We run our own inspection rounds in warehouses and plant rooms, and I'd like our own robot for it: a wheel-legged balancing robot, two legs with a driven wheel on each. It has to carry 4 kg of sensors on its deck at full height for most of a round, ducking now and then for a few minutes. The deck should get at least 400 mm off the floor, and with nothing on it the whole machine should get under a 300 mm shelf. It should do 2 m/s and run two hours on a charge. Now and then it must also creep across a level floor with 80 kg of boxes on the deck. Floors are dry but dusty, 5 to 35 °C. In plan it must stay inside 600 by 600 mm, and one person has to lift it into a van, so 25 kg is the limit.

We own these machines and pay for every repair. A tyre, a battery or a whole leg must be changed on site with hand tools, and I want few kinds of expensive spares in the van. It will fall over sometimes, and that mustn't mean a new body. People walk around it, so I want a light at the front and a stop button that takes the power off the motors. Our software runs on a Raspberry Pi 4 (85 by 56 mm, M2.5 holes at 58 by 49), so that goes inside.

We'll build about 300 a year, at a middle price: not a toy, not a showpiece. The maker is a small machine shop with a router and a powder printer. They don't cut gears and don't stock carbon-fibre sheet, and I'll pay for two special tools at most.

---

**Two ways of carrying**

The brief has two load cases that differ by a factor of twenty: 4 kg standing and 80 kg creeping. I first ask whether the legs can do both. With 80 kg on the deck, each leg holds about 470 N. On 140 mm links the hip torque is force × link × cos(half the knee's opening), so 470 × 0.14 × cos 68.5° = 24 N m even at full height, and about 65 N m folded. That calls for a far bigger motor, for a job done now and then. So the body gets four rollers of its own and sits down on them to creep. The wheels then only push.

The rollers stand 156 mm ahead of the hip axis and 100 mm behind it, 62 mm either side of the middle. The deck runs from 88 ahead to 75 behind and is 120 wide, so boxes kept on the deck have their weight inside the rollers. Rolling drag is about 1,010 N × 0.03 = 30 N. A hip at 5 N m presses its wheel down with 5 / 0.138 = 36 N, and two wheels at a friction of 0.6 then grip 43 N. That is enough on the level, which is all the brief asks.

**The leg**

Two equal links of 140 mm with the knee opening to 137° put the hip 93.5 + 280 × sin 68.5° = 354 mm up, and the deck's top at 468. Links of 110 mm would just reach 412. But the push rod's pin sits 90 mm along the shank, and there it would land 20 mm from the wheel's centre, among the motor's screws on their 18 mm radius.

The knee could have its own motor. Folded, a motor of 150 mm diameter at the knee would reach about 213 mm ahead of the hip, past the nose at 201, and take every knock. I put both leg motors on the hip axis instead. The inner one, the waist, turns the whole leg. The outer one, the hip, turns the thigh against a 90 mm crank, and a push rod parallel to the thigh carries that motion to the shank. The price is width.

**Six equal motors without gears**

Standing with 4 kg, about 20 kg rests on the two knees, 100 N a leg. The hip needs 100 × 0.14 × cos 68.5° = 5.1 N m at full height, 9.9 half crouched and nearly 14 folded. A frameless motor of 9.6 N m rated and 17 N m peak holds full height for good and a crouch for minutes. A small geared motor would hold the crouch cool, but it puts a wearing gearbox in every joint, and the shop can't cut gears. At 240 rpm the same motor drives the 187 mm wheel at 2.35 m/s. So all six are alike, and the van carries one kind.

I buy stator and magnet ring and build the housing round them, so that the motor's bearings are also the joint's bearings. The waist is the worst place. Each tyre carries 132 N, 161 mm outboard of the waist's large bearing, and the bearings stand 25 mm apart, so the small 6906 sees 132 × 161 / 25 = 850 N standing still. It bears 5 kN static, against 3.3 kN in a landing with a side push. An eight-lobed flange ties the waist motor to the side plate, and the inner plate holds its back.

The push rod works hardest in a deep crouch: 132 × 138 / 27.7 = 660 N. Two 608 bearings in each eye take it, each good for 1.37 kN static. The knee also feels the tyre's offset of some 42 mm, 5.6 N m, so it gets a matched pair of angular-contact bearings back to back, with load centres 26 mm apart. A turned spacer and a picked shim keep their preload. Polyurethane buffers and a pad end the waist's and knee's travel, and the encoders are zeroed there.

**Plates, bars and turned parts**

The body is four upright plates, two inner ones 80 mm apart with the battery between them and two side plates 160 mm apart, joined by rods, spacers and 8 mm square bars. Phenolic laminate is half as dense as aluminium, routs cleanly without tools of its own, and can be bought as stock sheet. It is softer than carbon fibre, so I pay in thickness: 5 mm for the side plates, 2 or 3 for the rest. The middle of the deck spans 134 mm between the tubes on its two cross rods, with 72 mm of width left between its slots. Eighty kilos on a line across the middle give 800 × 134 / 4 / 300 mm³ = 89 MPa; spread out, half that. Cotton-phenolic breaks at about 100, which is too little margin for 80 kg, so the deck is 5 mm 6061 instead, which yields at about 240. Bars sit in shallow pockets of the inner plates, which locate and square them.

Motor drums and covers are turned from 6061, with each critical pair of seats cut in one chucking. Links are milled from plate, with windows to save mass. Rails, grips, caps and clamps are printed in nylon, since their shapes are awkward and 300 sets don't pay for a mould. The two special tools go to the tyre's mould and the profile of the brake resistor's heat sink.

**Power and cables**

Six motors at 15 A stall draw 90 A, so the pack has a 100 A fuse, and a 100 A contactor feeds the motors. The stop button opens that contactor 2 s late, through a delay relay on the power board, and leaves the computer alive. Eight cells in series and four abreast give 29.6 V × 12 Ah = 355 Wh. If the pack can't take braking current, a resistor behind the front chin does.

Every motor's cable leaves through its hollow hub, is clamped near it and runs in 12 mm conduit to a gland in the rear panel. The panel is a 5 mm aluminium frame, because the glands screw into it. Its hatch gives a straight way to plugs and fuses.

**Putting together and taking apart**

The left inner plate with its waist motor stands in a fixture. Bars, heat sink, power board and battery follow, then the right plate closes it. The computer and its boards go in at the front. Rollers, side plates, panels and nose come next, then the legs, in units built on the bench, and last their plugs.

A tyre comes off after eight M4 screws and its clamp ring. A leg comes off by four radial M5 screws, once the plugs of its hip and wheel motors are pulled through the hatch, their glands opened and the strap round the conduits undone. The waist motor stays in the body. The battery lifts out upward after eight deck screws, four lid screws and its plug.

**Against the brief**

- Deck height: met, 468 mm against 400.
- Under a 300 mm shelf: met, 137 + 134.5 = 272 mm on the rollers.
- Plan: width met, 532 mm of 600. Length is about 495 mm half crouched, over the conduit loops; how far the loops bulge when folded is to be tested.
- Mass: 23.0 kg of 25, but not yet shown: the model draws the boards bare, so their contactor and other parts must be weighed. Grips of 62 mm would have room for only three fingers of each hand. They are 108 mm long, over openings of 100 by 25 mm, which gives each of four gloved fingers 25 mm.
- 4 kg standing: met at full height, 5.1 N m of 9.6. Half crouched, the hip is just over its rating, and I estimate 8 minutes before the controller straightens the legs; to be tested.
- 80 kg creeping: not met with boxes over 145 mm wide, which rock on the grips, 20 mm above the deck. A removable tray must lift them clear and hold them with straps; how high they may stack over rollers 124 mm apart has to be worked out. The rest is to be tested, for the wheels' grip on dusty floors and for the aluminium deck, which a box on a narrow edge loads to 89 MPa of its 240.
- Speed: 2.35 m/s at the motor's top speed; with a nearly empty pack, to be tested. If speed falls with voltage from the motor's 32 V, 2 m/s needs 27 V; a lower pack then calls for a faster winding.
- Two hours: to be tested. At an allowed 130 W the pack lasts about 2.7 hours.
- Dust and temperature: motors are sealed, and rollers and push rods have sealed bearings. The body is slotted and lets dust in; to be tested, as is whether the boards need a coating. In 35 °C air a hip holding 4 kg at full height reaches about 70 °C by estimate, and the controller steps in near 85.
- Raspberry Pi, on posts 58 by 49 mm apart, and front light: met. Stop button: open, as it cuts the power 2 s late. There are no brakes, so without power the legs fold and the body comes down on its rollers; whether it lands upright from a run is to be tested. So the stop button first makes the controller brake and sit down, while a delay relay opens the contactor whatever the software does. I start from 2 s: braking from 2.35 m/s at 2 m/s² takes 1.2 s, and 0.8 s are left to sit down. With hung software the robot could run on for 4.7 m in that time, so tests must set the delay as short as it can be. The power board also needs a watchdog that opens the contactor at once if the controller hangs; it isn't in the model yet.
- Falls: rails, grips and a rear bumper protect the plates' edges; to be tested, above all on the grips, where 14 mm of plate spans 100. The conduit loops stand out behind the bumper and would be struck first, so they need a guard or a shorter run.
- Repairs with hand tools and few spares: met, with one motor for all joints, though left and right legs differ.
- Two special tools: met. Price: not costed; it has to be worked out for 300 a year.

The weakest detail is the conduit over the knee. It bends to a radius of about 30 mm when folded, under three of its own diameters, and I expect to replace it first. Before release it needs a wider bow or a slimmer conduit, and a folding test.

I haven't yet put the tray into the model below, and I won't release it until it is in.

design.py (build123d, millimetres) builds the pieces and their assembly, and ends with product, the parts list, where each made piece names the folder of its shop programs. Its other words: bodies: what moves as one, the first standing still; joins: how the copies of a body hold; joints: a tree, each at 0 in the pose drawn; flexible: thin and springy; stops: copies that meet at the end of a range; loops: pins that close a linkage; rolls: how it runs on the floor; cables: drawn only; order: each copy with the way it comes from, and how far; show: about six seconds of the product at work; along: threaded on before the wire is fixed; carries: the load of its use; yearly: how many are made in a year; spec: the ratings, loads, sizes and flows of such a product; drives: what moves each axis; tools: tool points with their payload; balances: it walks, flies, swims or balances; tolerances: datums, sizes and fits that matter, by piece. Part 1 of 4:

FILE: design.py
"""A wheel-legged balancing robot with six direct-drive motors.

The body is laid out in u (forward), v (up) and w (outward), measured from the middle of the hip axis.
"""

import functools
import math

from build123d import *


# ---- Legs and pose
LINK = 140  # hip to knee, knee to wheel, and the push rod
CRANK = 90  # hip to crank pin, and knee to shank pin
THIGH_DROP, SHANK_DROP = 47, 43  # degrees below the level
KNEE_SHUT, KNEE_OPEN = 14, 139  # the knee's opening at its two stops; the controller works from 15 to 137
TYRE_R, TYRE_W = 93.5, 50
HIP_HEIGHT = TYRE_R + LINK * (math.sin(math.radians(THIGH_DROP)) + math.sin(math.radians(SHANK_DROP)))

# ---- Fits and threads
PITCH = {2.5: 0.45, 3: 0.5, 4: 0.7, 5: 0.8, 6: 1.0, 8: 1.25, 16: 1.5}
CLEAR = {2.5: 2.9, 3: 3.4, 4: 4.5, 5: 5.5, 6: 6.6, 8: 8.5}
SLIP, PRESS = 0.04, 0.05  # on the diameter, taken off or added to the shaft
PRINT_PLAY = 0.3  # on each side of a sintered piece
BEARING_GRIP = 0.01  # interference of a bearing's ring, k5 and N7
WARM_GRIP = 0.03  # N7 in the motor's aluminium cover; with the journal's grip it takes 0.028 cold, and 0.05 at 85 C, of a C5 bearing's 0.045 to 0.073 of play
SEAT_PLAY = 0.04  # of the floating bearing's seat; 25 um of hard anodising leave 0.015
LEAD = 0.4  # lead-in chamfer
DOWEL, DOWEL_L, DOWEL_DEPTH, DOWEL_HOLE = 4, 10, 7, 4.05  # ISO 2338
SMALL_DOWEL, SMALL_DOWEL_L, SMALL_DOWEL_DEPTH, SMALL_DOWEL_HOLE = 3, 8, 5.5, 3.03  # ISO 2338

# ---- Motor: z runs from the drum's back to the hub's face
DRUM_R, DRUM_L, MOTOR_L, HUB_Z, DRUM_BAND = 72, 36.5, 42, 51, 7.5
RECESS_R, RECESS, SPIGOT = 62, 2, 1.5  # the pilot in the drum's back, and what enters it
RIBS, RIB_W, BACK_POCKET = 5, 4, (15.5, 60, 4)  # inner radius, outer radius, floor
BACK_SCREW_R, RING_SCREWS, BACK_TAP = 68, 8, 8.2
LIP_R, COVER_SCREW_R, COVER_TAP, COVER_SINK, COVER_SINK_D = 75, 69, 8.5, 3.2, 6
COVER_POCKET, COVER_BOSS_R, COVER_BOSS_Z = (40, 63, 40.5), 33, 46
HUB_R, HUB_BORE, HUB_SCREW_R, HUB_SCREWS, HUB_TAP, PILOT = 25, 12, 18, 6, 11.5, 2  # six M5 and a dowel
FLOOR_Z, SPINDLE_D = 7, 16
RING_R, MAGNET_R, RING_Z, POLES = 65.5, 60.5, (11, 31), 40
STATOR_R, YOKE_R, STACK_Z, COIL_HEAD, SLOTS = 60, 38, (12, 30), 3.5, 36
MAIN_BEARING, MAIN_Z = (50, 65, 7), 33.5  # 6810, the fixed bearing
TAIL_BEARING, TAIL_Z = (30, 47, 9), 7.5  # 6906, the floating one: 5 kN static against 3.3 kN in a landing with a side push
SHAFT_RING, BORE_RING, RING_GROOVE = (48.5, 53.5, 1), (61, 66.6, 1), 1.05  # spiral retaining rings: bore, outside, thickness; their grooves' width
COVER_FOOT_Z, CARRIER_Z, YOKE_LIP = 31, (10.5, 29.5), 3  # the lower end of the cover's bearing seat, the two ends of the carrier's yoke, and the lip that the stator stands on
SEAL, SEAL_Z = (50, 58, 4), 42
PLATE_R, PLATE_Z, PLATE_HUB_R, LEAD_NOTCH, NOTCH_R = 35, 17, 26, (26.3, 18), 3.2  # bearing plate; its notch for the leads, from this radius and so wide
WAVE_SPRING = (39.5, 46.5, 1.5)  # bore, outside and fitted height; 2.3 high when free, it preloads both bearings with 120 N at 870 MPa and carries no thrust
DRIVER_R, DRIVER_Z, DRIVER_SCREW_R = 33.5, 22, 30.5
DRIVER_ROOM_R, DRIVER_ROOM_Z, CAPACITOR_ROOM_R, CAPACITOR_ROOM_Z = 27, 26.5, 21, 35
MAGNET_Z, MAGNET_POCKET = 14, 6.1  # 3.25 from the encoder chip, which lies in 40 mT
GROMMET_Z, GROMMET_D = CAPACITOR_ROOM_Z, 13.4  # it lines the hub's bore from end to end
PCB = 1.6

# ---- Across the robot (w)
INNER_W, INNER_T = 40, 3  # the inner plates
SIDE_W, SIDE_T = 80, 5
SIDE_OUT = SIDE_W + SIDE_T
CHEEK_W, CHEEK_T = 67, 3
WAIST_W = INNER_W + INNER_T  # back of the waist motor
NECK_W = WAIST_W + HUB_Z - PILOT
HIP_W = 123  # back of the hip motor
THIGH_W, LINK_T, LINK_GAP = HIP_W + HUB_Z - PILOT, 16, 4
SHANK_W = THIGH_W + LINK_T + LINK_GAP
WHEEL_W = SHANK_W + LINK_T + HUB_Z  # back of the wheel motor

# ---- Waist
FLANGE_R, FLANGE_BORE_R, FLANGE_T, LOBE_AT, LOBE_R, STOP_LOBE_R = 79, 64, 5, 86, 6.5, 9
STOP_ANGLE, STOP_D, STOP_L, PIN_STOP = 67.5, 13, 7, 16  # the post that ends the waist's swing: a sleeve on a shoulder screw
BUFFER, BUFFER_STUD, BUFFER_TAP, KNEE_PAD = (10, 10), 8, 9.5, (10, 3)  # polyurethane, diameter and height
NECK_R, NECK_L, NECK_BORE_R, NECK_FLOOR = 31, 26, 23, 8
WING_R, WING_TIP, WING_ROOT, WING_LEAN, WING_Z, WING_HOLE, WING_BUFFER_Y = 96, 5, 17, 12.5, (5, 11.5), 4, 84
COUPLING_R, COUPLING_T, COLLAR_FLAT, COLLAR_L, RADIAL_Z = 74, 5, 39, 14, 18
COUPLING_RELIEF = (58, 1)  # radius and depth
WAY_W, WAIST_CLAMP_R = 9, 42  # the waist cable's slot, and where its clamp begins
CRANK_R, CRANK_SPAN, CRANK_L, CRANK_SCREW_R, CRANK_SCREW_ANGLE = 81.5, 24, 36, 77, 18
CRANK_BOSS_R, CRANK_BOSS_Z, CRANK_TAP = 11, 22, 12.5
TIE_T, TIE_BOSS_R, TIE_SINK, TIE_SPIGOT = 6, 5.5, 3, 3  # the tie from the crank's eye to the motor's cover

# ---- Links
PIVOT_BEARING = (8, 22, 7)  # 608, sealed and greased for life, as it lies bare in push rods and rollers
KNEE_BEARING, KNEE_T, KNEE_WEB_D, KNEE_LAND_R = (10, 26, 8), 19, 22, 7.2  # a matched pair of 7000-B back to back: their load centres lie 26 apart
KNEE_SHIM = 0.2  # picked from 0.1 to 0.35 in steps of 0.01, so that spacer and shim equal the web as measured and the pair keeps its ground-in preload
PIVOT_SEAT, KNEE_SEAT = (bearing[1] - BEARING_GRIP for bearing in (PIVOT_BEARING, KNEE_BEARING))
ROLLER_SEAT = 21.5  # in polyurethane
PIVOT_BOSS_R, PIVOT_LAND_R, LAND, PIVOT_WEB_D = 9, 6, 1, 18
PIN_SHORT, PIN_LONG = 25, 40
SHOULDER_SCREW = {8: (6, 11, 13, 5.5, 4), 10: (8, 13, 16, 7, 5)}  # ISO 7379: thread, its length, head, its height, key
# The pins clamp the inner rings before their shoulders seat
SHORT_SEAT, LONG_SEAT, KNEE_PIN_SEAT = (length - width + 0.8 for length, width in ((PIN_SHORT, LINK_T), (PIN_LONG, LINK_T), (PIN_SHORT, KNEE_T)))
FOOT_R, KNEE_R, EYE_R, CABLE_HOLE = 28, 16, 14, 20
THIGH_BACK, THIGH_BELLY = [(34, 37), (116, 37)], [(48, 12), (95, 12)]
THIGH_WINDOWS = [[(43, 17), (91, 17), (91, 32), (40, 32)], [(100, 21), (110, 9), (121, 21), (110, 33)]]  # corners take the cutter's radius
THIGH_HUB_T, THIGH_STEP = 10, [(0, 31), (28, 12)]  # the hub lies lower than the arm, which ends at this line
HIP_CLAMP_R, HIP_CLAMP_PAD, HIP_CLAMP_TURN = 23.5, 9, 15  # where the hip cable's clamp begins, the length of its pad, and its angle to the arm
NUT_SINK, LINK_TAP = (20, 7.5), 8
THIGH_CAP_SCREWS, SHANK_CAP_SCREWS, CLIP_SCREWS = [(128, 14), (124, 1)], [(20, 8), (20, -8)], [(34, 31), (96, 31)]
ROD_BACK, ROD_BELLY = [(38, -33), (112, -44)], [(44, -13), (99, -17), (114, -11)]
ROD_WINDOWS = [[(18, 1), (11, -14), (38, -30), (41, -14)], [(44, -16), (41, -31), (103, -40), (89, -19)], [(92, -20), (105, -37), (112, -16.5)], [(116, -14), (109, -41), (133, -18), (124, -7)]]
SHANK_WALL, SHANK_WINDOW, SHANK_POCKET = 4, (27, 62), 10
LUG_Y, LUG_H, LUG_STOP_Z = -11, 15, -9.5  # the shank's stop lug: its inner face, its height, and the level of pad and buffer
PAD_ALONG, BUFFER_ALONG = 7, 8.5  # from the corner of the thigh's belly and of the rod's
JAW_AT, JAW_SINK, JAW_SIDES, JAW_R, JAW_SCREWS = (79, 11.6), 1, (7, 14), 3.5, [(4.2, 9.2), (11.8, 9.2)]  # the wheel cable's clamp lies along the shank's wall, in a seat of the pocket's floor
CLIP_TURNS = (0, 12)  # the lower clip leads the conduit into its bow over the knee
CAP_T, CAP_LIP = 2.5, 1.3
TYRE_SHOULDER_R, TYRE_HOLES, TYRE_HOLE_R, TYRE_HOLE, TYRE_HOLE_DEPTH = 86.5, 42, 81, 3.6, 11
TYRE_STRETCH, TYRE_SQUEEZE = 0.022, 1.5  # of the bore on the drum, and of the bead between lip and ring
DOGS, DOG_GAP, DOG_H = 16, 20, 5  # the tyre ring's dogs drive the tyre
TREAD_PITCHES, TREAD_DEPTH, TREAD_W = 18, 0.9, 1.5  # shallow enough to strip from the mould
TREAD = [[(-28, 0.8), (0, 8), (22, 21)], [(2, 3.5), (22, 11), (35, 20)]]  # round the tyre, across it
RIM_R, RIM_T, RIM_MOUTH_R, RIM_SINK, RIM_SINK_D = 74.8, 6.5, 63.5, 3.5, 8
RIM_BREAK = 0.3  # the counterbores' mouths lie open to the hand

# ---- Body
AXLE_V, FRONT_AXLE, REAR_AXLE, EAR_R = -105, 156, -100, 19
ROLLER_R, ROLLER_T, ROLLER_W = 32, 24, 62
TIE_V, FRONT_TIE, REAR_TIE, ROD_D, SPACER_D = 102, 73, -61, 8, 12
AXLES, TIES = [(FRONT_AXLE, AXLE_V), (REAR_AXLE, AXLE_V)], [(FRONT_TIE, TIE_V), (REAR_TIE, TIE_V)]
BELLY_V, NOSE_U, NOSE_V, TAB_U, TAB_HALF = -101, 182, -5, 194, 13
TOP_V, HANDLE_HALF, HANDLE_V, HANDLE_T, HANDLE_SINK = 130, 54, 114, 20, 4  # the handle takes four gloved fingers
FRONT_EDGE = [(HANDLE_HALF, TOP_V), (135, 104), (NOSE_U, 30)]
REAR_EDGE = [(-158, 0), (-144, 78), (-110, 105), (-HANDLE_HALF, TOP_V)]
FRONT_RAIL_END, REAR_RAIL_END = 38, -45  # heights at which the rails stop
BUMPER = 11  # the rear rail stands so far out beside the glands, and takes a backward fall
RAIL_T, RAIL_OVER, RAIL_DEPTH, RAIL_SINK = 12, 3.5, 10.5, (6.6, 1.7)
SLEEVE_NUT, SLEEVE_HOLE = (4, 8, 6, 1.5), 4.3  # barrel, its length, head, its height
FRONT_RAIL_SCREWS, REAR_RAIL_SCREWS, HANDLE_SCREWS = [(68, 120), (116, 104.5), (163, 50.5)], [(-68, 118), (-107, 100.5), (-142.5, 56), (-141, -32)], [(-40, 121), (0, 121), (40, 121)]
SIDE_WINDOWS = [
    [(4 - HANDLE_HALF, 89), (HANDLE_HALF - 4, 89), (HANDLE_HALF - 4, HANDLE_V + 2), (4 - HANDLE_HALF, HANDLE_V + 2)],  # for the fingers, between the waist flange's lobes and the handle
    [(97, 66), (122, 66), (104, 83), (97, 83)],
    [(119, 13), (154, 13), (154, 27), (129, 58), (117, 58)],
    [(127, -85), (149, -85), (157, -63), (135, -63)],
    [(104, -70), (117, -70), (117, -52), (104, -52)],
    [(-128, -22), (-104, -22), (-104, 22), (-134, 22)],
]
SIDE_SLOTS = [*(((92, v), (108, v), 7) for v in (14, 28, 42, 56)), *(((100 + du, -28), (112 + du, -4), 7) for du in (0, 21, 42)), ((57, 81), (66, 73), 12)]
SIDE_ROUNDS, SIDE_ROUND_D = [(57, -84), (81, -62)], 14
CHEEK_DEPTH = 18
POST_U, POST_T, POST_HALF, POST_SIDE, POST_END_U, BEZEL_SCREW_U = 163, 8, 30, (167, 22), 176.5, 188
SHELF_T, UPPER_SHELF_U, LOWER_SHELF_U, SHELF_FRONT = 3, 156, 104, 181
SHELF_ROWS, SHELF_PITCH, SHELF_SLOT = (137, 146.5, 156, 165.5), 30, (13, 3.4)
SHELF_BLOCKS, SHELF_EAR_U, TAIL_BLOCKS = (92, 157), 86, (-89, -129)  # blocks that tie the lower shelf and the tail shelf to the side plates
PANEL_T, PANEL_HALF, PLAY = 2, 76, 0.2  # the panels lift out between the rails
DECK_V, DECK_T, DECK_U, DECK_HALF = 109, 5, (-75, 88), 60
DECK_SLOT_W, DECK_SLOT_REAR, DECK_SLOTS = 8, -60, [(8.5, 56), (26, 74), (43, 74)]  # w, front end
SADDLE_W, SADDLE_T, SADDLE_L, SADDLE_SCREW = 51, 8, 26, 9
HOOD_KINK, PANEL_ANGLE, PANEL_L, BROW_ANGLE, BROW_L = (127, 92.5), 124, 77, 160.5, 38
HOOD_VENT, HOOD_VENT_AT, HOOD_VENT_LEAN, HOOD_VENT_V = 12, (33, 51), 13, (15, 64)
HOOD_SCREW_W, PANEL_SCREW, BROW_SCREW = 70, 12, 31
BLOCK, BLOCK_L = 10, 16
STRAP_T, STRAP_LEG, STRAP_HALF, STRAP_W, STRAP_SCREW, STRAP_BEND = 3, 15, 9, 50, (5, 10), 4
CHIN_HALF, CHIN_L, CHIN_SCREW = 41, 58, 31
CHIN_SLOTS = [((6, 8), (23, 48), 5), ((23, 6), (33, 27), 5)]
CHIN_BARS = [(51, 30), (38, 20), (25, 10)]  # height, length
FRONT_CHIN, REAR_CHIN = (168, -97, 80), (-106, -117, 120)  # lower edge and slope
BAR, BAR_SCREW, BAR_TAP = 8, 24.5, 8
BAR_POCKET, BAR_PLAY, DOG_BONE = 1, 0.1, 3.2  # a square pocket in each inner plate locates and clocks a bar's end
BOARD_PLATE_U, BOARD_PLATE_HALF, BOARD_PLATE_V, BOARD_BARS = 100, 71, (-34, 42), (22, -27)
BOARD_PLATE_HOLES, SPARE_HOLE = [(-45.5, 34.5), (-67.5, 18), (67.5, 18)], 3  # spare holes for cable ties
PI_SIZE, PI_HOLES, PI_AT = (85, 56), (58, 49, 3.5), (6.5, 10)  # Raspberry Pi 4: outline, M2.5 holes and their edge distance
PI_SCREWS = [(PI_SIZE[0] / 2 - PI_HOLES[2] - dx, dy * PI_HOLES[1] / 2) for dx in (0, PI_HOLES[0]) for dy in (1, -1)]
LOW_POST, HIGH_POST = 10, 14
MOTION_APRON = 11  # the motion board reaches past the computer's edge and its posts, with the ribbon's header
RIBBON_HEADER, RIBBON_PLUG, RIBBON, PLUG_FLOOR = (58.4, 8.9, 9), (55.4, 6.1, 10.5), (50.8, 1), 2.5  # IEC 60603-13, 40 ways
BATTERY, BATTERY_U, CRADLE_V, CRADLE_T, CRADLE_SKIRT, CRADLE_EAR = (70, 92, 132), 6, -72, 4, 10, 55
PAD_T, PAD_FREE = 4, 6  # the foam is squeezed by a third
CRADLE_WINDOW, CRADLE_WINDOW_PITCH, PACK_STRAP = (44, 26), 40, (36, 20, 22, 1.2)  # the pack's strap: span, width, height, thickness
SHELF_BAR, FLOOR_BARS, FLOOR_U, FLOOR_V = 112, (-62, 125), (-85, 142), -98  # floor
TAIL_V, TAIL_U, TAIL_BARS, STOP_BUTTON_U, RECEIVER_W = 50, (-135, -83), (-90, -120), -105, -34
TAIL_SLOT = (54, 68, 6)  # from, to, width
TAIL_NOTCH = (28, 3)  # for the pack's plug
REAR_U, REAR_T, REAR_V, REAR_BLOCKS = -133, 5, (-66, 50), (42, -58)  # an aluminium frame on four blocks of the side plates anchors the leg cables
BAY_U, BAY_V = -88, (-64, 38)  # the inner plates are open to the rear beside the plugs
HATCH_HALF, HATCH_V, FLAP_TAB, FLAP_LAP = 39, (-52, 39), 12, 1.5  # a straight way to every plug and fuse
GLAND_W, GLAND_V, GLAND_THREAD, PANEL_HOLE = 55, (32, 1, -30), 16, 16.2  # the glands stand a spanner's jaw apart
POWER_BUTTON_AT, MODE_SWITCH_AT, CHARGE_AT, MODE_HOLE, CHARGE_HOLE = (-52, -53), (52, -56), (-24, -59), 6.2, 8.2
POWER_U, POWER_HALF, POWER_V, POWER_BARS, POWER_POST = -73, 38, (-68, 41.5), (37, -50), 12
RESISTOR, RESISTOR_FOOT, RESISTOR_HOLES = (65, 27, 24), (47.5, 4), (35, 37)  # the 100 W brake resistor: body, its foot's width and thickness, M4 holes
SINK_AT, SINK_L, SINK_HALF, SINK_T, SINK_BAR = (117, -86), 84, 39, 4, 37  # its heat sink lies in the draught behind the chin, 23 ahead of the pack
FIN, FIN_W = (2, 22), (28.7, 38)  # thickness and height, and the fins' middles
BEZEL, BEZEL_DEPTH, BEZEL_WALL, FACE, FACE_T = (182, 72), 19, 2.5, (156, 48), 2
BEZEL_EAR = (36, 13, 2)  # a flat pad round each end's screw: height, depth and corner radius
LAMP, LAMP_Z, LAMP_SCREW = (112, 62), 5, (50, 28)
CABLE_D, CONDUIT_D = 6, 12
KNEE_BOW = [(50, 9, 8), (45, 9, 11)], [(145, 14, 75), (136, 35, 51), (123, 33, 32)]  # on the shank and on the thigh; 180 long between clamp and clip, it bends to a radius of about 35 standing and 30 folded
CLAMP, CLAMP_GRIP, CLAMP_SQUEEZE, CLAMP_SCREW_Y = (16, 22, 7), 9, 0.4, 6.5  # one half; it grips the cable over this length, and the conduit over the rest
# The conduits pass through a strap behind each hip, and hang in three loops (u, v, w): inboard of the tyre, and above the rollers' floor
BUNDLE_AT, BUNDLE_HEADING = (-76, -24, 31), 235  # in the thigh's coordinates
WAIST_ARCH = [(61, 61, 113), (67, 80, 127), (57, 92, 147), (22, 85, 177), (-26, 54, 197)]
WAIST_LOOP = [(-126, 29, 203), (-168, -12, 205), (-201, -63, 212), (-226, -112, 192), (-256, -116, 138), (-285, -73, 98), (-278, -17, 64), (-234, 22, 41)]
WHEEL_LOOP = [(-121, 16, 203), (-159, -31, 204), (-175, -88, 206), (-186, -118, 181), (-203, -118, 136), (-239, -86, 101), (-253, -37, 71), (-224, -5, 45)]
HIP_LOOP = [(-111, 5, 203), (-139, -35, 202), (-167, -80, 193), (-203, -106, 170), (-241, -105, 127), (-261, -68, 81), (-230, -30, 45)]
WRAP_D, TRUNK = 9, [(-98, -10, -51), (-92, 16, -52), (-74, 47, -52), (-44, 73, -52), (0, 85, -52), (44, 79, -52), (78, 72, -52), (101, 66, -40)]  # the harness to the nose, over the left waist motor

# ---- Plugs on the boards, in each board's own x and y
PHASE_PADS, SUPPLY_PADS, WIRE_HOLE, THERMISTOR_PLUG = [(-24, 4.5), (-24.5, 0), (-24, -4.5)], [(0, 5.2), (0, -5.2)], 2.1, (-29.5, 0)
PHASE_LANES = (6.3, 3.6, -5)  # the phase leads pass beside the thermistor's plug
MOTION_PLUGS = {"supply": (-31, 16), "bus": (-10, 21.5), "mode": (0, 21.5), "rail": (10, 21.5), "receiver": (20, 21.5), "lamp": (30, 21), "ribbon": (10, -33)}
POWER_PLUGS = {"battery": (0, 24), "nose": (-12.5, -40), "stop": (0, -15), "button": (-29, -39), "charge": (-13, -50), "switch": (34, -48.5), "brake": (29.5, -39)}
MOTOR_ROWS, FUSE_W, MOTOR_PLUG, CAN_PLUG = (22, 0, -22), 20, (30, 2.5), (31, -7.5)  # each motor's fuse, power plug and CAN plug
XT90_PITCH, XT30_PITCH, VH_PITCH, PH_PITCH, EH_PITCH, XA_PITCH, PICO_PITCH, MICRO_FIT, MINI_FIT = 10.9, 5, 3.96, 2, 2.5, 2.5, 1.25, 3, (4.2, 5.5)

BODY = Plane(origin=(0, 0, HIP_HEIGHT), x_dir=(0, -1, 0), z_dir=(-1, 0, 0)).location
UP, DOWN = (Align.CENTER, Align.CENTER, Align.MIN), (Align.CENTER, Align.CENTER, Align.MAX)


def polar(r, angle, centre=(0, 0)):
    return (centre[0] + r * math.cos(math.radians(angle)), centre[1] + r * math.sin(math.radians(angle)))


def ring(r, count, start=0.0):
    return [polar(r, start + 360 * k / count) for k in range(count)]


def both(points):
    """The points, and their mirror images across x = 0."""
    return [(s * x, y) for x, y in points for s in (1, -1)]


def behind(origin, angle, along, depth):
    """The point that lies so far along a panel, and so deep behind it."""
    return polar(depth, angle + 90, polar(along, angle, origin))


BACK_SCREWS, COVER_SCREWS = ring(BACK_SCREW_R, RING_SCREWS, 22.5), ring(COVER_SCREW_R, RING_SCREWS, 22.5)
FLANGE_SCREWS, LOBES = ring(COVER_SCREW_R, RING_SCREWS), ring(LOBE_AT, RING_SCREWS, STOP_ANGLE)
HUB_HOLES, HUB_DOWEL = ring(HUB_SCREW_R, HUB_SCREWS, 30), (HUB_SCREW_R, 0)
BACK_DOWEL, COVER_DOWEL = (BACK_SCREW_R, 0), polar(COVER_SCREW_R, 90 / RING_SCREWS)  # they clock coupling plate and cover to the drum
DRIVER_SCREWS, PLATE_SCREWS = ring(DRIVER_SCREW_R, 3), ring(DRIVER_SCREW_R, 4, 45)
TIE_SPIGOTS, TIE_SCREW = [COVER_SCREWS[0], COVER_SCREWS[-1]], FLANGE_SCREWS[0]
CRANK_SCREWS = [polar(CRANK_SCREW_R, s * CRANK_SCREW_ANGLE) for s in (1, -1)]
RADIAL_ANGLES = (45, 135, 225, 315)
PANEL_FOOT = polar(-PANEL_L, PANEL_ANGLE, HOOD_KINK)
HOOD_BLOCKS = [(*behind(PANEL_FOOT, PANEL_ANGLE, PANEL_SCREW, BLOCK / 2), PANEL_ANGLE), (*behind(HOOD_KINK, BROW_ANGLE, BROW_SCREW, BLOCK / 2), BROW_ANGLE)]
CHEEK = [behind(PANEL_FOOT, PANEL_ANGLE, 18, CHEEK_DEPTH), *(behind(PANEL_FOOT, PANEL_ANGLE, y, 0.5) for y in (18, PANEL_L - 0.2)), *(behind(HOOD_KINK, BROW_ANGLE, y, d) for y, d in ((25, 0.5), (25, CHEEK_DEPTH), (6, CHEEK_DEPTH)))]
CHEEK_SCREWS = [behind(PANEL_FOOT, PANEL_ANGLE, 30, CHEEK_DEPTH / 2), behind(HOOD_KINK, BROW_ANGLE, 10, CHEEK_DEPTH / 2)]
POST_SCREWS = [(POST_SIDE[0], NOSE_V + s * POST_SIDE[1]) for s in (1, -1)]
LOWER_SHELF_V, UPPER_SHELF_V = NOSE_V - POST_HALF - SHELF_T, NOSE_V + POST_HALF
BATTERY_TOP = CRADLE_V + CRADLE_T + BATTERY[2]
CRADLE_BARS = (BATTERY_U + CRADLE_EAR, BATTERY_U - CRADLE_EAR)
# Cross bars between the inner plates: the middle of the face that carries a panel, and that panel's slope
BARS = {
    "front chin": [(*polar(CHIN_SCREW, FRONT_CHIN[2], FRONT_CHIN), FRONT_CHIN[2])],
    "rear chin": [(*polar(CHIN_SCREW, REAR_CHIN[2], REAR_CHIN), REAR_CHIN[2] + 180)],
    "board plate": [(BOARD_PLATE_U, v, 90) for v in BOARD_BARS],
    "lower shelf": [(SHELF_BAR, LOWER_SHELF_V, 180)],
    "lower cradle": [(u, CRADLE_V, 180) for u in CRADLE_BARS],
    "upper cradle": [(u, BATTERY_TOP + PAD_T, 180) for u in CRADLE_BARS],
    "power board": [(POWER_U, v, 270) for v in POWER_BARS],
    "tail shelf": [(u, TAIL_V, 180) for u in TAIL_BARS],
    "heat sink": [(SINK_AT[0] + s * SINK_BAR, SINK_AT[1], 180) for s in (1, -1)],
    "floor": [(u, FLOOR_V, 0) for u in FLOOR_BARS],
}
BAR_ENDS = [(*behind((u, v), angle, 0, BAR / 2), angle) for bars in BARS.values() for u, v, angle in bars]
LOWER_BLOCK_SEATS, TAIL_BLOCK_SEATS = [(u, LOWER_SHELF_V - BLOCK / 2) for u in SHELF_BLOCKS], [(u, TAIL_V + PANEL_T + BLOCK / 2) for u in TAIL_BLOCKS]
REAR_BLOCK_SEATS = [(REAR_U + BLOCK / 2, v) for v in REAR_BLOCKS]
RESISTOR_SCREWS = both([(RESISTOR_HOLES[1] / 2, s * RESISTOR_HOLES[0] / 2) for s in (1, -1)])


# ---- Features that many pieces share


def chamfered(corners):
    """A turned outline from (r, z) corners; a third number breaks that corner."""
    points = []
    for k, (r, z, *size) in enumerate(corners):
        for other in (corners[k - 1], corners[(k + 1) % len(corners)]) if size else ():
            run = math.dist((r, z), other[:2])
            points.append((r + (other[0] - r) * size[0] / run, z + (other[1] - z) * size[0] / run))
        points += [] if size else [(r, z)]
    return points


def half_section(corners):
    with BuildSketch(Plane.XZ) as section:
        with BuildLine():
            Polyline(*chamfered(corners), close=True)
        make_face()
    return section.sketch


def outline(points, radius=0.0):
    """A polygon with its corners rounded."""
    with BuildSketch() as shape:
        with BuildLine():
            Polyline(*points, close=True)
        face = make_face(mode=Mode.PRIVATE).face()
        add(face if face.normal_at().Z > 0 else -face)
        if radius:
            fillet(shape.vertices(), radius)
    return shape.sketch


def slot(a, b, width, mode=Mode.SUBTRACT):
    with Locations(((a[0] + b[0]) / 2, (a[1] + b[1]) / 2)):
        SlotCenterToCenter(math.dist(a, b), width, rotation=math.degrees(math.atan2(b[1] - a[1], b[0] - a[0])), mode=mode)


def circles(points, d, mode=Mode.SUBTRACT):
    with Locations(*points):
        Circle(d / 2, mode=mode)


def tangent(point, centre, r, way):
    """Where a line from the point touches the circle; way picks the side."""
    angle = math.degrees(math.atan2(point[1] - centre[1], point[0] - centre[0]))
    return polar(r, angle + way * math.degrees(math.acos(r / math.dist(point, centre))), centre)


def on(z, points, down=False):
    """Places for holes that enter at height z, from above or from below."""
    return [Pos(x, y, z) * Rot(180 * down, 0, 0) for x, y in points]


def bore(places, d, depth, lead=0.0):
    with Locations(*places):
        Cylinder(d / 2, depth, align=DOWN, mode=Mode.SUBTRACT)
        if lead:
            Cone(d / 2, d / 2 + lead, lead, align=DOWN, mode=Mode.SUBTRACT)


def drill_depth(d, depth):
    return round(depth + 1.75 * PITCH[d], 1)


def tapped(places, d, depth):
    """Blind threads, with the tapping drill's run-out."""
    bore(places, d, depth)
    bore(places, d - PITCH[d], drill_depth(d, depth))


def sectors(inner, outer):
    """The five pockets between the ribs of a motor's face."""
    with BuildSketch() as pockets:
        Circle(outer)
        Circle(inner, mode=Mode.SUBTRACT)
        with PolarLocations(outer / 2, RIBS, 180 / RIBS):
            Rectangle(outer + RIB_W, RIB_W, mode=Mode.SUBTRACT)
        fillet(pockets.vertices().filter_by(lambda v: abs(v.Y) > 0.01), 3.2)
    return pockets.sketch


def round_concave(sketch, radius):
    """The outline with the inside corners that a cutter leaves."""
    face = sketch.face()
    around = lambda v: sum(face.is_inside((*polar(0.2, a, (v.X, v.Y)), 0)) for a in range(7, 360, 10))
    return face.fillet_2d(radius, [v for v in face.outer_wire().vertices() if around(v) > 19])


# ---- Motor pieces

DRUM = [(SPINDLE_D / 2, RECESS), (RECESS_R, RECESS), (RECESS_R, 0, LEAD), (DRUM_R - LEAD, 0, LEAD), (DRUM_R - LEAD, DRUM_BAND), (DRUM_R, DRUM_BAND + LEAD), (DRUM_R, DRUM_L, LEAD), (RING_R, DRUM_L, LEAD), (RING_R, RING_Z[0]), (MAGNET_R + 1, RING_Z[0], LEAD), (MAGNET_R + 1, FLOOR_Z), (SPINDLE_D / 2, FLOOR_Z, LEAD)]
# The main bearing is fixed: both rings are pressed, each between a shoulder and a retaining ring. The tail bearing's outer ring floats under the wave spring
MAIN_SEAT, TAIL_SEAT = (MAIN_BEARING[1] - WARM_GRIP) / 2, (TAIL_BEARING[1] + SEAT_PLAY) / 2
MAIN_JOURNAL, TAIL_JOURNAL = ((bearing[0] + BEARING_GRIP) / 2 for bearing in (MAIN_BEARING, TAIL_BEARING))
MAIN_TOP, TAIL_TOP = MAIN_Z + MAIN_BEARING[2], TAIL_Z + TAIL_BEARING[2]
SPRING_TOP, SEAL_TRACK, YOKE_SEAT, SPINDLE_COLLAR = TAIL_TOP + WAVE_SPRING[2], HUB_R - SLIP / 2, YOKE_R - SLIP / 2, TAIL_BEARING[0] / 2 + 2
SHAFT_GROOVE, BORE_GROOVE = (MAIN_TOP, MAIN_TOP + RING_GROOVE), (MAIN_Z - RING_GROOVE, MAIN_Z)
COVER = [(MAIN_SEAT, COVER_FOOT_Z, LEAD), (37, COVER_FOOT_Z, LEAD), (37, DRUM_L - SPIGOT), (RING_R - SLIP / 2, DRUM_L - SPIGOT, LEAD), (RING_R - SLIP / 2, DRUM_L), (LIP_R, DRUM_L, LEAD), (LIP_R, MOTOR_L, 0.8), (COVER_BOSS_R, MOTOR_L), (COVER_BOSS_R, COVER_BOSS_Z, 1), (SEAL[1] / 2, COVER_BOSS_Z, LEAD), (SEAL[1] / 2, SEAL_Z), (28, SEAL_Z), (28, MAIN_TOP), (MAIN_SEAT, MAIN_TOP)]
CARRIER = [(PLATE_R, CARRIER_Z[0], LEAD), (YOKE_R + YOKE_LIP, CARRIER_Z[0], LEAD), (YOKE_R + YOKE_LIP, STACK_Z[0]), (YOKE_SEAT, STACK_Z[0]), (YOKE_SEAT, CARRIER_Z[1], LEAD), (HUB_R + 2, CARRIER_Z[1]), (HUB_R + 2, MAIN_Z), (MAIN_JOURNAL, MAIN_Z), (MAIN_JOURNAL, SHAFT_GROOVE[0]), (SEAL_TRACK, SHAFT_GROOVE[1]), (SEAL_TRACK, HUB_Z, 0.8)]
CARRIER += [(HUB_BORE / 2, HUB_Z, 0.8), (HUB_BORE / 2, CAPACITOR_ROOM_Z, 0.8), (CAPACITOR_ROOM_R, CAPACITOR_ROOM_Z), (CAPACITOR_ROOM_R, DRIVER_ROOM_Z), (DRIVER_ROOM_R, DRIVER_ROOM_Z), (DRIVER_ROOM_R, DRIVER_Z + PCB), (DRIVER_R + 0.5, DRIVER_Z + PCB), (DRIVER_R + 0.5, PLATE_Z), (PLATE_R, PLATE_Z)]
BEARING_PLATE = [(TAIL_SEAT, TAIL_Z + 0.5, 0.6), (PLATE_HUB_R, TAIL_Z + 0.5, LEAD), (PLATE_HUB_R, STACK_Z[0]), (PLATE_R - SLIP / 2, STACK_Z[0]), (PLATE_R - SLIP / 2, PLATE_Z, LEAD), (PLATE_HUB_R - 0.5, PLATE_Z), (PLATE_HUB_R - 0.5, SPRING_TOP + 1, 0.8), (WAVE_SPRING[0] / 2, SPRING_TOP + 1), (WAVE_SPRING[0] / 2, SPRING_TOP), (TAIL_SEAT, SPRING_TOP)]
SPINDLE = [(0, RECESS - 0.5), ((SPINDLE_D + PRESS) / 2, RECESS - 0.5, LEAD), ((SPINDLE_D + PRESS) / 2, FLOOR_Z), (SPINDLE_COLLAR, FLOOR_Z), (SPINDLE_COLLAR, TAIL_Z), (TAIL_JOURNAL, TAIL_Z), (TAIL_JOURNAL, TAIL_TOP + 0.5, 0.5), (MAGNET_POCKET / 2, TAIL_TOP + 0.5), (MAGNET_POCKET / 2, MAGNET_Z), (0, MAGNET_Z)]


def groove(inner, outer, span):
    revolve(half_section([(inner, span[0]), (outer, span[0]), (outer, span[1]), (inner, span[1])]), Axis.Z, mode=Mode.SUBTRACT)


def make_motor_drum():
    with BuildPart() as drum:
        revolve(half_section(DRUM), Axis.Z)
        extrude(sectors(*BACK_POCKET[:2]), BACK_POCKET[2], dir=(0, 0, 1), mode=Mode.SUBTRACT)
        tapped(on(0, BACK_SCREWS, down=True), 4, BACK_TAP)
        tapped(on(DRUM_L, COVER_SCREWS), 3, COVER_TAP)
        bore(on(0, [BACK_DOWEL], down=True), DOWEL, DOWEL_DEPTH)
        bore(on(DRUM_L, [COVER_DOWEL]), SMALL_DOWEL, SMALL_DOWEL_DEPTH)
    return drum.part


def make_motor_cover():
    with BuildPart() as cover:
        revolve(half_section(COVER), Axis.Z)
        groove(BORE_RING[0] / 2, BORE_RING[1] / 2, BORE_GROOVE)
        extrude(Pos(Z=COVER_POCKET[2]) * sectors(*COVER_POCKET[:2]), MOTOR_L - COVER_POCKET[2], dir=(0, 0, 1), mode=Mode.SUBTRACT)
        bore(on(MOTOR_L, COVER_SCREWS), CLEAR[3], MOTOR_L)
        bore(on(MOTOR_L, COVER_SCREWS), COVER_SINK_D, COVER_SINK)
        bore(on(MOTOR_L, FLANGE_SCREWS), 3, MOTOR_L)
        bore(on(MOTOR_L, [COVER_DOWEL]), SMALL_DOWEL_HOLE, MOTOR_L)
    return cover.part


def make_stator_carrier():
    with BuildPart() as carrier:
        revolve(half_section(CARRIER), Axis.Z)
        groove(SHAFT_RING[0] / 2, SHAFT_RING[1] / 2, SHAFT_GROOVE)
        tapped(on(HUB_Z, HUB_HOLES), 5, HUB_TAP)
        bore(on(HUB_Z, [HUB_DOWEL]), DOWEL, DOWEL_DEPTH)
        bore(on(CARRIER_Z[1], DRIVER_SCREWS + PLATE_SCREWS), 2.5, CARRIER_Z[1] - DRIVER_Z - PCB)
    return carrier.part


def make_bearing_plate():
    """Its notch is open, so that it goes on and comes off past the soldered phase leads."""
    start, width = LEAD_NOTCH
    with BuildPart() as plate:
        revolve(half_section(BEARING_PLATE), Axis.Z)
        with BuildSketch(Plane.XY.offset(STACK_Z[0])):
            with Locations((-start - width, 0)):
                RectangleRounded(2 * width, width, NOTCH_R)
        extrude(amount=PLATE_Z - STACK_Z[0], mode=Mode.SUBTRACT)
        bore(on(PLATE_Z, PLATE_SCREWS), CLEAR[2.5], PLATE_Z)
    return plate.part


def make_spindle():
    with BuildPart() as spindle:
        revolve(half_section(SPINDLE), Axis.Z)
    return spindle.part


def make_driver_board():
    with BuildPart() as board:
        with BuildSketch():
            Circle(DRIVER_R)
            circles(DRIVER_SCREWS + PLATE_SCREWS, 2.7)
            circles(PHASE_PADS + SUPPLY_PADS, WIRE_HOLE)
        extrude(amount=PCB)
    return board.part


def make_stator():
    """Frameless outer-rotor stator: yoke, hammer-head teeth, and a coil on each tooth."""
    stack, middle = STACK_Z[1] - STACK_Z[0], sum(STACK_Z) / 2
    with BuildPart() as stator:
        with BuildSketch(Plane.XY.offset(STACK_Z[0])):
            Circle(STATOR_R)
            Circle(STATOR_R - 1.5, mode=Mode.SUBTRACT)
            with PolarLocations(STATOR_R, SLOTS, 180 / SLOTS):
                Rectangle(6, 2, mode=Mode.SUBTRACT)
            with PolarLocations((YOKE_R + STATOR_R) / 2, SLOTS):
                Rectangle(STATOR_R - YOKE_R - 2, 4.4)
            Circle(YOKE_R + 5)
            Circle(YOKE_R, mode=Mode.SUBTRACT)
        extrude(amount=stack)
        with BuildSketch(Plane.XY.offset(middle)):
            with PolarLocations(YOKE_R + 12.8, SLOTS):
                Trapezoid(9.2, 13.6, 85, rotation=90)
        extrude(amount=stack / 2 + COIL_HEAD, both=True)
    return stator.part


def make_magnet_ring():
    with BuildPart() as rotor:
        with BuildSketch(Plane.XY.offset(RING_Z[0])):
            Circle(MAGNET_R + 2.5)
            with PolarLocations(MAGNET_R, POLES):
                Rectangle(8, 1.2, mode=Mode.SUBTRACT)
            Circle(RING_R - SLIP / 2)
            Circle(MAGNET_R, mode=Mode.SUBTRACT)
            with PolarLocations(MAGNET_R, POLES):
                Rectangle(5, 1.2, mode=Mode.SUBTRACT)
        extrude(amount=RING_Z[1] - RING_Z[0])
        chamfer(rotor.edges().filter_by(GeomType.CIRCLE).filter_by(lambda e: e.radius > RING_R - 1), LEAD)
    return rotor.part


# ---- Waist and crank


def make_waist_flange():
    with BuildSketch() as lobed:
        Circle(FLANGE_R)
        for lobe in LOBES:
            slot((lobe[0] * 0.8, lobe[1] * 0.8), lobe, 2 * (STOP_LOBE_R if lobe == LOBES[0] else LOBE_R), Mode.ADD)
    with BuildPart() as flange:
        extrude(round_concave(lobed.sketch, 8), FLANGE_T)
        bore(on(FLANGE_T, [(0, 0)]), 2 * FLANGE_BORE_R, FLANGE_T)
        bore(on(FLANGE_T, FLANGE_SCREWS), CLEAR[3], FLANGE_T)
        bore(on(FLANGE_T, LOBES[1:]), CLEAR[4], FLANGE_T)
        bore(on(FLANGE_T, LOBES[:1]), ROD_HOLE, FLANGE_T)
    return flange.part


def radial(angle, r, z):
    """A place on a cylinder, looking outward."""
    return Rot(0, 0, angle) * Pos(r, 0, z) * Rot(0, 90, 0)


NECK_TAPS = [radial(a, NECK_R, RADIAL_Z) for a in RADIAL_ANGLES]
COLLAR_HOLES = [radial(a, COLLAR_FLAT, RADIAL_Z - NECK_L - COUPLING_T) for a in RADIAL_ANGLES]


def clamp_screws(start, turn=0):
    """The screws of a cable clamp that begins at that radius, turned so far from the -x side."""
    return [polar(s * CLAMP_SCREW_Y, turn + 90, polar(-start - CLAMP_GRIP / 2, turn)) for s in (1, -1)]


WING_TIPS = [(WING_LEAN, s * (WING_R - WING_TIP)) for s in (1, -1)]
WING_BUFFERS = [Pos(WING_LEAN, s * WING_BUFFER_Y) * radial(180, WING_TIP, sum(WING_Z) / 2) for s in (1, -1)]


def make_waist_hub():
    """The neck on the waist motor's hub, with two wings whose buffers meet the stop post, and a third for the cable's clamp."""
    neck, (length, width, _) = NECK_R - SLIP / 2, CLAMP
    with BuildSketch() as wings:
        Circle(NECK_R + 2)
        half = [(-WING_ROOT, 20), (WING_LEAN - WING_TIP, WING_R - 20), (WING_LEAN - WING_TIP, WING_R - WING_TIP), (WING_LEAN + WING_TIP, WING_R - WING_TIP)]
        add(outline([*half, *((x, -y) for x, y in half[::-1])]))
        circles(WING_TIPS, 2 * WING_TIP, Mode.ADD)
        with Locations((-(WAIST_CLAMP_R + length) / 2, 0)):
            RectangleRounded(WAIST_CLAMP_R + length, width, 2)
    with BuildPart() as hub:
        revolve(half_section([(HUB_R + SLIP / 2, 0, LEAD), (neck, 0), (neck, NECK_L, LEAD), (NECK_BORE_R, NECK_L), (NECK_BORE_R, NECK_FLOOR), (CABLE_HOLE / 2, NECK_FLOOR), (CABLE_HOLE / 2, PILOT), (HUB_R + SLIP / 2, PILOT)]), Axis.Z)
        with BuildSketch(Plane.XY.offset(WING_Z[0])):
            add(round_concave(wings.sketch, 8))
            Circle(NECK_R - 2, mode=Mode.SUBTRACT)
        extrude(amount=WING_Z[1] - WING_Z[0])
        with Locations((-NECK_R, 0, WING_Z[1])):
            Box(24, WAY_W, NECK_L, align=UP, mode=Mode.SUBTRACT)
        bore(on(NECK_FLOOR, HUB_HOLES), CLEAR[5], NECK_FLOOR)
        bore(on(NECK_FLOOR, [HUB_DOWEL]), DOWEL_HOLE, NECK_FLOOR)
        bore(NECK_TAPS, 5, NECK_R - NECK_BORE_R + 1)
        bore(on(WING_Z[1], WING_TIPS), WING_HOLE, WING_Z[1])
        bore(on(WING_Z[1], clamp_screws(WAIST_CLAMP_R)), 3, WING_Z[1])
        bore(WING_BUFFERS, 4, 2 * WING_TIP)
    return hub.part


def crank_seat(inner):
    """The sector under the crank, from that radius outward."""
    with BuildSketch() as seat:
        Circle(CRANK_R)
        Circle(inner, mode=Mode.SUBTRACT)
        add(outline([(0, 0), polar(2 * CRANK_R, -CRANK_SPAN), polar(2 * CRANK_R, CRANK_SPAN)]), mode=Mode.INTERSECT)
        fillet(seat.vertices().filter_by(lambda v: math.hypot(v.X, v.Y) > CRANK_R - 0.1 and abs(v.Y) > 1), 1.5)
    return seat.sketch


def make_coupling_plate():
    """Carries the hip motor's drum (z = 0) and the crank; its collar slides over the waist hub."""
    with BuildSketch() as disc:
        Circle(COUPLING_R)
        add(crank_seat(RECESS_R))
    with BuildPart() as plate:
        extrude(round_concave(disc.sketch, 5.5), COUPLING_T, dir=(0, 0, -1))
        revolve(half_section([(0, 0), (RECESS_R - SLIP / 2, 0), (RECESS_R - SLIP / 2, SPIGOT, LEAD), (0, SPIGOT)]), Axis.Z)
        with BuildSketch(Plane.XY.offset(-COUPLING_T)):
            RegularPolygon(COLLAR_FLAT, 8, major_radius=False, rotation=22.5)
        extrude(amount=-COLLAR_L)
        bore(on(SPIGOT, [(0, 0)]), 2 * COUPLING_RELIEF[0], SPIGOT + COUPLING_RELIEF[1])
        bore(on(-COUPLING_T - COLLAR_L, [(0, 0)], down=True), 2 * NECK_R, COLLAR_L, LEAD)
        bore(on(0, [(0, 0)]), 2 * NECK_BORE_R, COUPLING_T)
        with Locations((-COLLAR_FLAT, 0, -COUPLING_T)):
            Box(24, WAY_W, COLLAR_L, align=DOWN, mode=Mode.SUBTRACT)
        bore(on(0, BACK_SCREWS + CRANK_SCREWS), CLEAR[4], COUPLING_T)
        bore(on(0, [BACK_DOWEL, (CRANK_SCREW_R, 0)]), DOWEL_HOLE, COUPLING_T)
        bore(COLLAR_HOLES, CLEAR[5], COLLAR_FLAT - NECK_R + 1)
    return plate.part


CRANK_SEAT, TIE_TOP = LONG_SEAT - TIE_T - LAND, MOTOR_L + TIE_T


def make_crank():
    """A saddle on the hip drum with the eye of the crank pin."""
    with BuildSketch() as lug:
        add(crank_seat(DRUM_R + 0.3))
        with Locations((CRANK, 0)):
            Circle(CRANK_BOSS_R)
    with BuildPart() as crank:
        extrude(crank_seat(DRUM_R + 0.3), CRANK_L, dir=(0, 0, 1))
        extrude(Pos(Z=CRANK_BOSS_Z) * round_concave(lug.sketch, 5.5), CRANK_L - CRANK_BOSS_Z, dir=(0, 0, 1))
        with Locations((CRANK, 0, CRANK_L)):
            Cylinder(CRANK_BOSS_R, MOTOR_L - CRANK_L, align=UP)
        bore(on(MOTOR_L, [(CRANK, 0)]), CLEAR[6], MOTOR_L - CRANK_BOSS_Z)
        bore(on(MOTOR_L, [(CRANK, 0)]), PIVOT_BEARING[0], CRANK_SEAT, LEAD)
        tapped(on(0, CRANK_SCREWS, down=True), 4, CRANK_TAP)
        bore(on(0, [(CRANK_SCREW_R, 0)], down=True), DOWEL, DOWEL_DEPTH)
    return crank.part


def make_crank_tie():
    """Holds the crank pin just under the push rod, and leads its pull into the motor's cover by two spigots."""
    eye = (CRANK, 0)
    with BuildPart() as tie:
        with BuildSketch(Plane.XY.offset(MOTOR_L)):
            circles([eye], 2 * CRANK_BOSS_R, Mode.ADD)
            circles(TIE_SPIGOTS, 2 * TIE_BOSS_R, Mode.ADD)
            slant = math.degrees(math.atan2(TIE_SPIGOTS[0][1], TIE_SPIGOTS[0][0] - CRANK)) - math.degrees(math.acos((CRANK_BOSS_R - TIE_BOSS_R) / math.dist(eye, TIE_SPIGOTS[0])))
            half = [polar(CRANK_BOSS_R, slant, eye), polar(TIE_BOSS_R, slant, TIE_SPIGOTS[0]), polar(TIE_BOSS_R, 180, TIE_SPIGOTS[0])]
            add(outline([*half, *((x, -y) for x, y in half[::-1])]))
        extrude(amount=TIE_T)
        with Locations((*eye, TIE_TOP)):
            Cylinder(PIVOT_LAND_R, LAND, align=UP)
        with Locations(*on(MOTOR_L, TIE_SPIGOTS)):
            Cylinder((COVER_SINK_D - SLIP) / 2, TIE_SPIGOT, align=DOWN)
        bore(on(TIE_TOP + LAND, [eye]), PIVOT_BEARING[0], TIE_T + LAND, LEAD)
        bore(on(TIE_TOP, [*TIE_SPIGOTS, TIE_SCREW]), CLEAR[3], TIE_T + TIE_SPIGOT)
        bore(on(TIE_TOP, [*TIE_SPIGOTS, TIE_SCREW]), COVER_SINK_D, TIE_SINK)
    return tie.part


# ---- Links


def link_outline(r0, r1, upper, lower, radius):
    """Two eyes one link apart, joined over the upper and the lower corners."""
    a, b = (0, 0), (LINK, 0)
    top, bottom = [tangent(upper[0], a, r0, 1), *upper, tangent(upper[-1], b, r1, -1)], [tangent(lower[-1], b, r1, 1), *lower[::-1], tangent(lower[0], a, r0, -1)]
    with BuildSketch() as link:
        with BuildLine():
            FilletPolyline(*top, radius=radius)
            ThreePointArc(top[-1], (LINK + r1, 0), bottom[0])
            FilletPolyline(*bottom, radius=radius)
            ThreePointArc(bottom[-1], (-r0, 0), top[0])
        face = make_face(mode=Mode.PRIVATE).face()
        add(face if face.normal_at().Z > 0 else -face)
    return link.sketch


def thigh_outline():
    return link_outline(FOOT_R, KNEE_R, THIGH_BACK, THIGH_BELLY, 5.5)


def bearing_seats(points, width, seat, depth, web):
    """Seats for two bearings with a web between them, in a boss so wide under the link's outer face."""
    bore(on(LINK_T, points), web, width)
    bore(on(LINK_T, points) + on(LINK_T - width, points, down=True), seat, depth, LEAD)

@functools.cache
def make_right_thigh():
    knee, top, (start, corner) = [(LINK, 0)], LINK_T + LAND, THIGH_STEP
    with BuildSketch() as pad:
        with Locations(polar(-HIP_CLAMP_R - HIP_CLAMP_PAD / 2, HIP_CLAMP_TURN)):
            RectangleRounded(HIP_CLAMP_PAD, CLAMP[1], 1, rotation=HIP_CLAMP_TURN)
    with BuildSketch() as blank:
        add(thigh_outline())
        with Locations(polar(-(HIP_CLAMP_R + HIP_CLAMP_PAD) / 2, HIP_CLAMP_TURN)):
            RectangleRounded(HIP_CLAMP_R + HIP_CLAMP_PAD, CLAMP[1], 1, rotation=HIP_CLAMP_TURN)
    with BuildPart() as thigh:
        extrude(round_concave(blank.sketch, 5.5), LINK_T, dir=(0, 0, 1))
        with BuildSketch(Plane.XY.offset(THIGH_HUB_T)):
            add(outline([(-2 * FOOT_R, start[1]), start, corner, (corner[0], -2 * FOOT_R), (-2 * FOOT_R, -2 * FOOT_R)], 5.5))
            add(pad.sketch, mode=Mode.SUBTRACT)
        extrude(amount=LINK_T - THIGH_HUB_T, mode=Mode.SUBTRACT)
        with Locations((LINK, 0, LINK_T)):
            Cylinder(KNEE_LAND_R, LAND, align=UP)
        for window in THIGH_WINDOWS:
            extrude(outline(window, 3.2), LINK_T, mode=Mode.SUBTRACT)
        bore(on(0, [(0, 0)], down=True), 2 * HUB_R + SLIP, PILOT, LEAD)
        bore(on(THIGH_HUB_T, [(0, 0)]), CABLE_HOLE, THIGH_HUB_T)
        bore(on(THIGH_HUB_T, HUB_HOLES), CLEAR[5], THIGH_HUB_T)
        bore(on(THIGH_HUB_T, [HUB_DOWEL]), DOWEL_HOLE, THIGH_HUB_T)
        bore(on(top, knee), CLEAR[8], top)
        bore(on(top, knee), KNEE_BEARING[0], KNEE_PIN_SEAT, LEAD)
        bore(on(0, knee, down=True), *NUT_SINK)
        tapped(on(0, THIGH_CAP_SCREWS, down=True) + on(LINK_T, CLIP_SCREWS + clamp_screws(HIP_CLAMP_R, HIP_CLAMP_TURN)), 3, LINK_TAP)
    return thigh.part


def make_left_thigh():
    with BuildPart() as thigh:
        add(mirror(make_right_thigh(), Plane.XZ, mode=Mode.PRIVATE))
    return thigh.part


SHANK_TAPER = math.degrees(math.asin((FOOT_R - KNEE_R) / LINK))


def shank_outline(inset=0.0):
    a, b = polar(KNEE_R - inset, 90 + SHANK_TAPER), polar(FOOT_R - inset, 90 + SHANK_TAPER, (LINK, 0))
    with BuildSketch() as shank:
        with BuildLine():
            ThreePointArc(a, (inset - KNEE_R, 0), (a[0], -a[1]))
            Line((a[0], -a[1]), (b[0], -b[1]))
            ThreePointArc((b[0], -b[1]), (LINK + FOOT_R - inset, 0), b)
            Line(b, a)
        make_face()
    return shank.sketch


def stop_seat(pivot, opening, corner, eye_r, way, along, height):
    """The place on the shank's lug for a pad or buffer so high, which meets a link's belly at that opening of the knee.
    The link turns about the pivot; its belly runs straight from the corner to its eye."""
    eye = tangent(corner, (LINK, 0), eye_r, way)
    slope = math.degrees(math.atan2(eye[1] - corner[1], eye[0] - corner[0]))
    return Pos(pivot, 0) * Rot(0, 0, 180 - opening) * Pos(*polar(along, slope, (corner[0] - LINK, corner[1]))) * radial(slope + 90 * way, -height, LUG_STOP_Z)


PAD_SEAT = stop_seat(0, KNEE_SHUT, THIGH_BELLY[-1], KNEE_R, 1, PAD_ALONG, KNEE_PAD[1])
BUFFER_SEAT = stop_seat(CRANK, KNEE_OPEN, ROD_BELLY[-1], EYE_R, -1, BUFFER_ALONG, BUFFER[1])


def shank_lug():
    """Stands on the shank's upper wall, in the plane of thigh and push rod, with an end for each to meet."""
    def end(seat):
        at, facing = seat.position, seat.z_axis.direction
        return [(at.X - (y - at.Y) * facing.Y / facing.X, y) for y in (LUG_Y, -FOOT_R)]

    with BuildSketch() as lug:
        add(outline(end(PAD_SEAT) + end(BUFFER_SEAT)[::-1]))
        add(shank_outline(), mode=Mode.INTERSECT)
    return lug.sketch


def shank_hollow(end):
    """What lies inside the shank's walls and beside its lug, from the knee's web to that length."""
    start, beside, past = SHANK_WINDOW[0], LUG_Y + 0.5, BUFFER_SEAT.position.X + 1.5
    step = [(past, beside), (past, -2 * FOOT_R), (end, -2 * FOOT_R)] if end > past else [(end, beside)]
    with BuildSketch() as hollow:
        add(shank_outline(SHANK_WALL))
        add(outline([(start, 2 * FOOT_R), (start, beside), *step, (end, 2 * FOOT_R)]), mode=Mode.INTERSECT)
        fillet(hollow.vertices().filter_by(lambda v: v.X < CRANK), 3.2)
    return hollow.sketch


JAW_PLACE = Pos(*JAW_AT, SHANK_POCKET + JAW_SINK - CLAMP[2]) * Rot(0, 0, 180 + SHANK_TAPER)
JAW_TAPS = [tuple((JAW_PLACE * Pos(*screw)).position)[:2] for screw in JAW_SCREWS]


def jaw_outline(play=0.0, run_out=0.0):
    """The plan of the wheel cable's clamp; its seat is larger by the play, and runs out into the shank's window."""
    length, (narrow, wide) = CLAMP[0] + run_out, JAW_SIDES
    with BuildSketch() as plan:
        with Locations((length / 2, (wide - narrow) / 2)):
            RectangleRounded(length + 2 * play, narrow + wide + 2 * play, JAW_R + play)
    return plan.sketch


@functools.cache
def make_right_shank():
    pin, foot = [(CRANK, 0)], lambda points: [(LINK + x, y) for x, y in points]
    with BuildPart() as shank:
        extrude(shank_outline(), LINK_T, dir=(0, 0, 1))
        extrude(shank_lug(), LUG_H, dir=(0, 0, -1))
        Cylinder(KNEE_R - 0.3, KNEE_T - LINK_T, align=DOWN)
        with Locations((LINK, 0, LINK_T)):
            Cylinder(FOOT_R - 0.3, PILOT, align=UP)
        extrude(shank_hollow(2 * LINK), SHANK_POCKET, dir=(0, 0, 1), mode=Mode.SUBTRACT)
        extrude(shank_hollow(SHANK_WINDOW[1]), LINK_T, dir=(0, 0, 1), mode=Mode.SUBTRACT)
        extrude(JAW_PLACE * Pos(Z=CLAMP[2]) * jaw_outline(PLAY / 2, 2 * JAW_R), JAW_SINK, dir=(0, 0, -1), mode=Mode.SUBTRACT)
        with Locations((CRANK, 0, SHANK_POCKET)):
            Cylinder(PIVOT_BOSS_R, SHANK_POCKET + LINK_GAP - LAND, align=DOWN)
            Cylinder(PIVOT_LAND_R, SHANK_POCKET + LINK_GAP, align=DOWN)
        bearing_seats([(0, 0)], KNEE_T, KNEE_SEAT, KNEE_BEARING[2], KNEE_WEB_D)
        bore(on(LINK_T, pin), 6, LINK_T + LINK_GAP)
        bore(on(-LINK_GAP, pin, down=True), PIVOT_BEARING[0], SHORT_SEAT, LEAD)
        bore(on(LINK_T + PILOT, foot([(0, 0)])), 2 * HUB_R + SLIP, PILOT, LEAD)
        bore(on(LINK_T, foot([(0, 0)])), CABLE_HOLE, LINK_T)
        bore(on(LINK_T, foot(HUB_HOLES)), CLEAR[5], LINK_T)
        bore(on(LINK_T, foot([HUB_DOWEL])), DOWEL_HOLE, LINK_T)
        bore(on(LINK_T, JAW_TAPS), 3, LINK_T - SHANK_POCKET)
        tapped(on(LINK_T, SHANK_CAP_SCREWS), 3, LINK_TAP)
        tapped([BUFFER_SEAT], 4, BUFFER_TAP)
    return shank.part


def make_left_shank():
    with BuildPart() as shank:
        add(mirror(make_right_shank(), Plane.XZ, mode=Mode.PRIVATE))
    return shank.part


def make_push_rod():
    """Bent to pass round the thigh's hub when the leg is folded."""
    with BuildPart() as rod:
        extrude(link_outline(EYE_R, EYE_R, ROD_BELLY, ROD_BACK, 5.5), LINK_T)
        for window in ROD_WINDOWS:
            extrude(outline(window, 2.2), LINK_T, mode=Mode.SUBTRACT)
        bearing_seats([(0, 0), (LINK, 0)], LINK_T, PIVOT_SEAT, PIVOT_BEARING[2], PIVOT_WEB_D)
    return rod.part


def knee_cap(link, plate_span, wall_span, screws, face_z, way, hole):
    """A guard on the link's face at face_z, with a wall that runs round the knee boss."""
    def part_of(shape, span):
        with BuildSketch() as cut:
            add(shape)
            with Locations((sum(span) / 2, 0)):
                Rectangle(span[1] - span[0], LINK, mode=Mode.INTERSECT)
        return Pos(Z=face_z) * cut.sketch

    outer, inner = (Face(link.face().outer_wire().offset_2d(d)) for d in (CAP_T, PRINT_PLAY))
    with BuildPart() as cap:
        extrude(part_of(outer, wall_span), LINK_T + CAP_LIP, dir=(0, 0, -way))
        extrude(part_of(inner, wall_span), LINK_T + CAP_LIP, dir=(0, 0, -way), mode=Mode.SUBTRACT)
        extrude(part_of(outer, plate_span), CAP_T, dir=(0, 0, way))
        chamfer(cap.faces().sort_by(Axis.Z)[-1 if way > 0 else 0].edges(), 0.8)
        bore(on(face_z, screws, down=way > 0), CLEAR[3], CAP_T)
        bore(on(face_z, [(LINK * (way < 0), 0)], down=way > 0), hole, CAP_T)
    return cap.part


@functools.cache
def make_right_thigh_cap():
    return knee_cap(thigh_outline(), (119, 2 * LINK), (133, 2 * LINK), THIGH_CAP_SCREWS, 0, -1, NUT_SINK[0])


def make_left_thigh_cap():
    with BuildPart() as cap:
        add(mirror(make_right_thigh_cap(), Plane.XZ, mode=Mode.PRIVATE))
    return cap.part
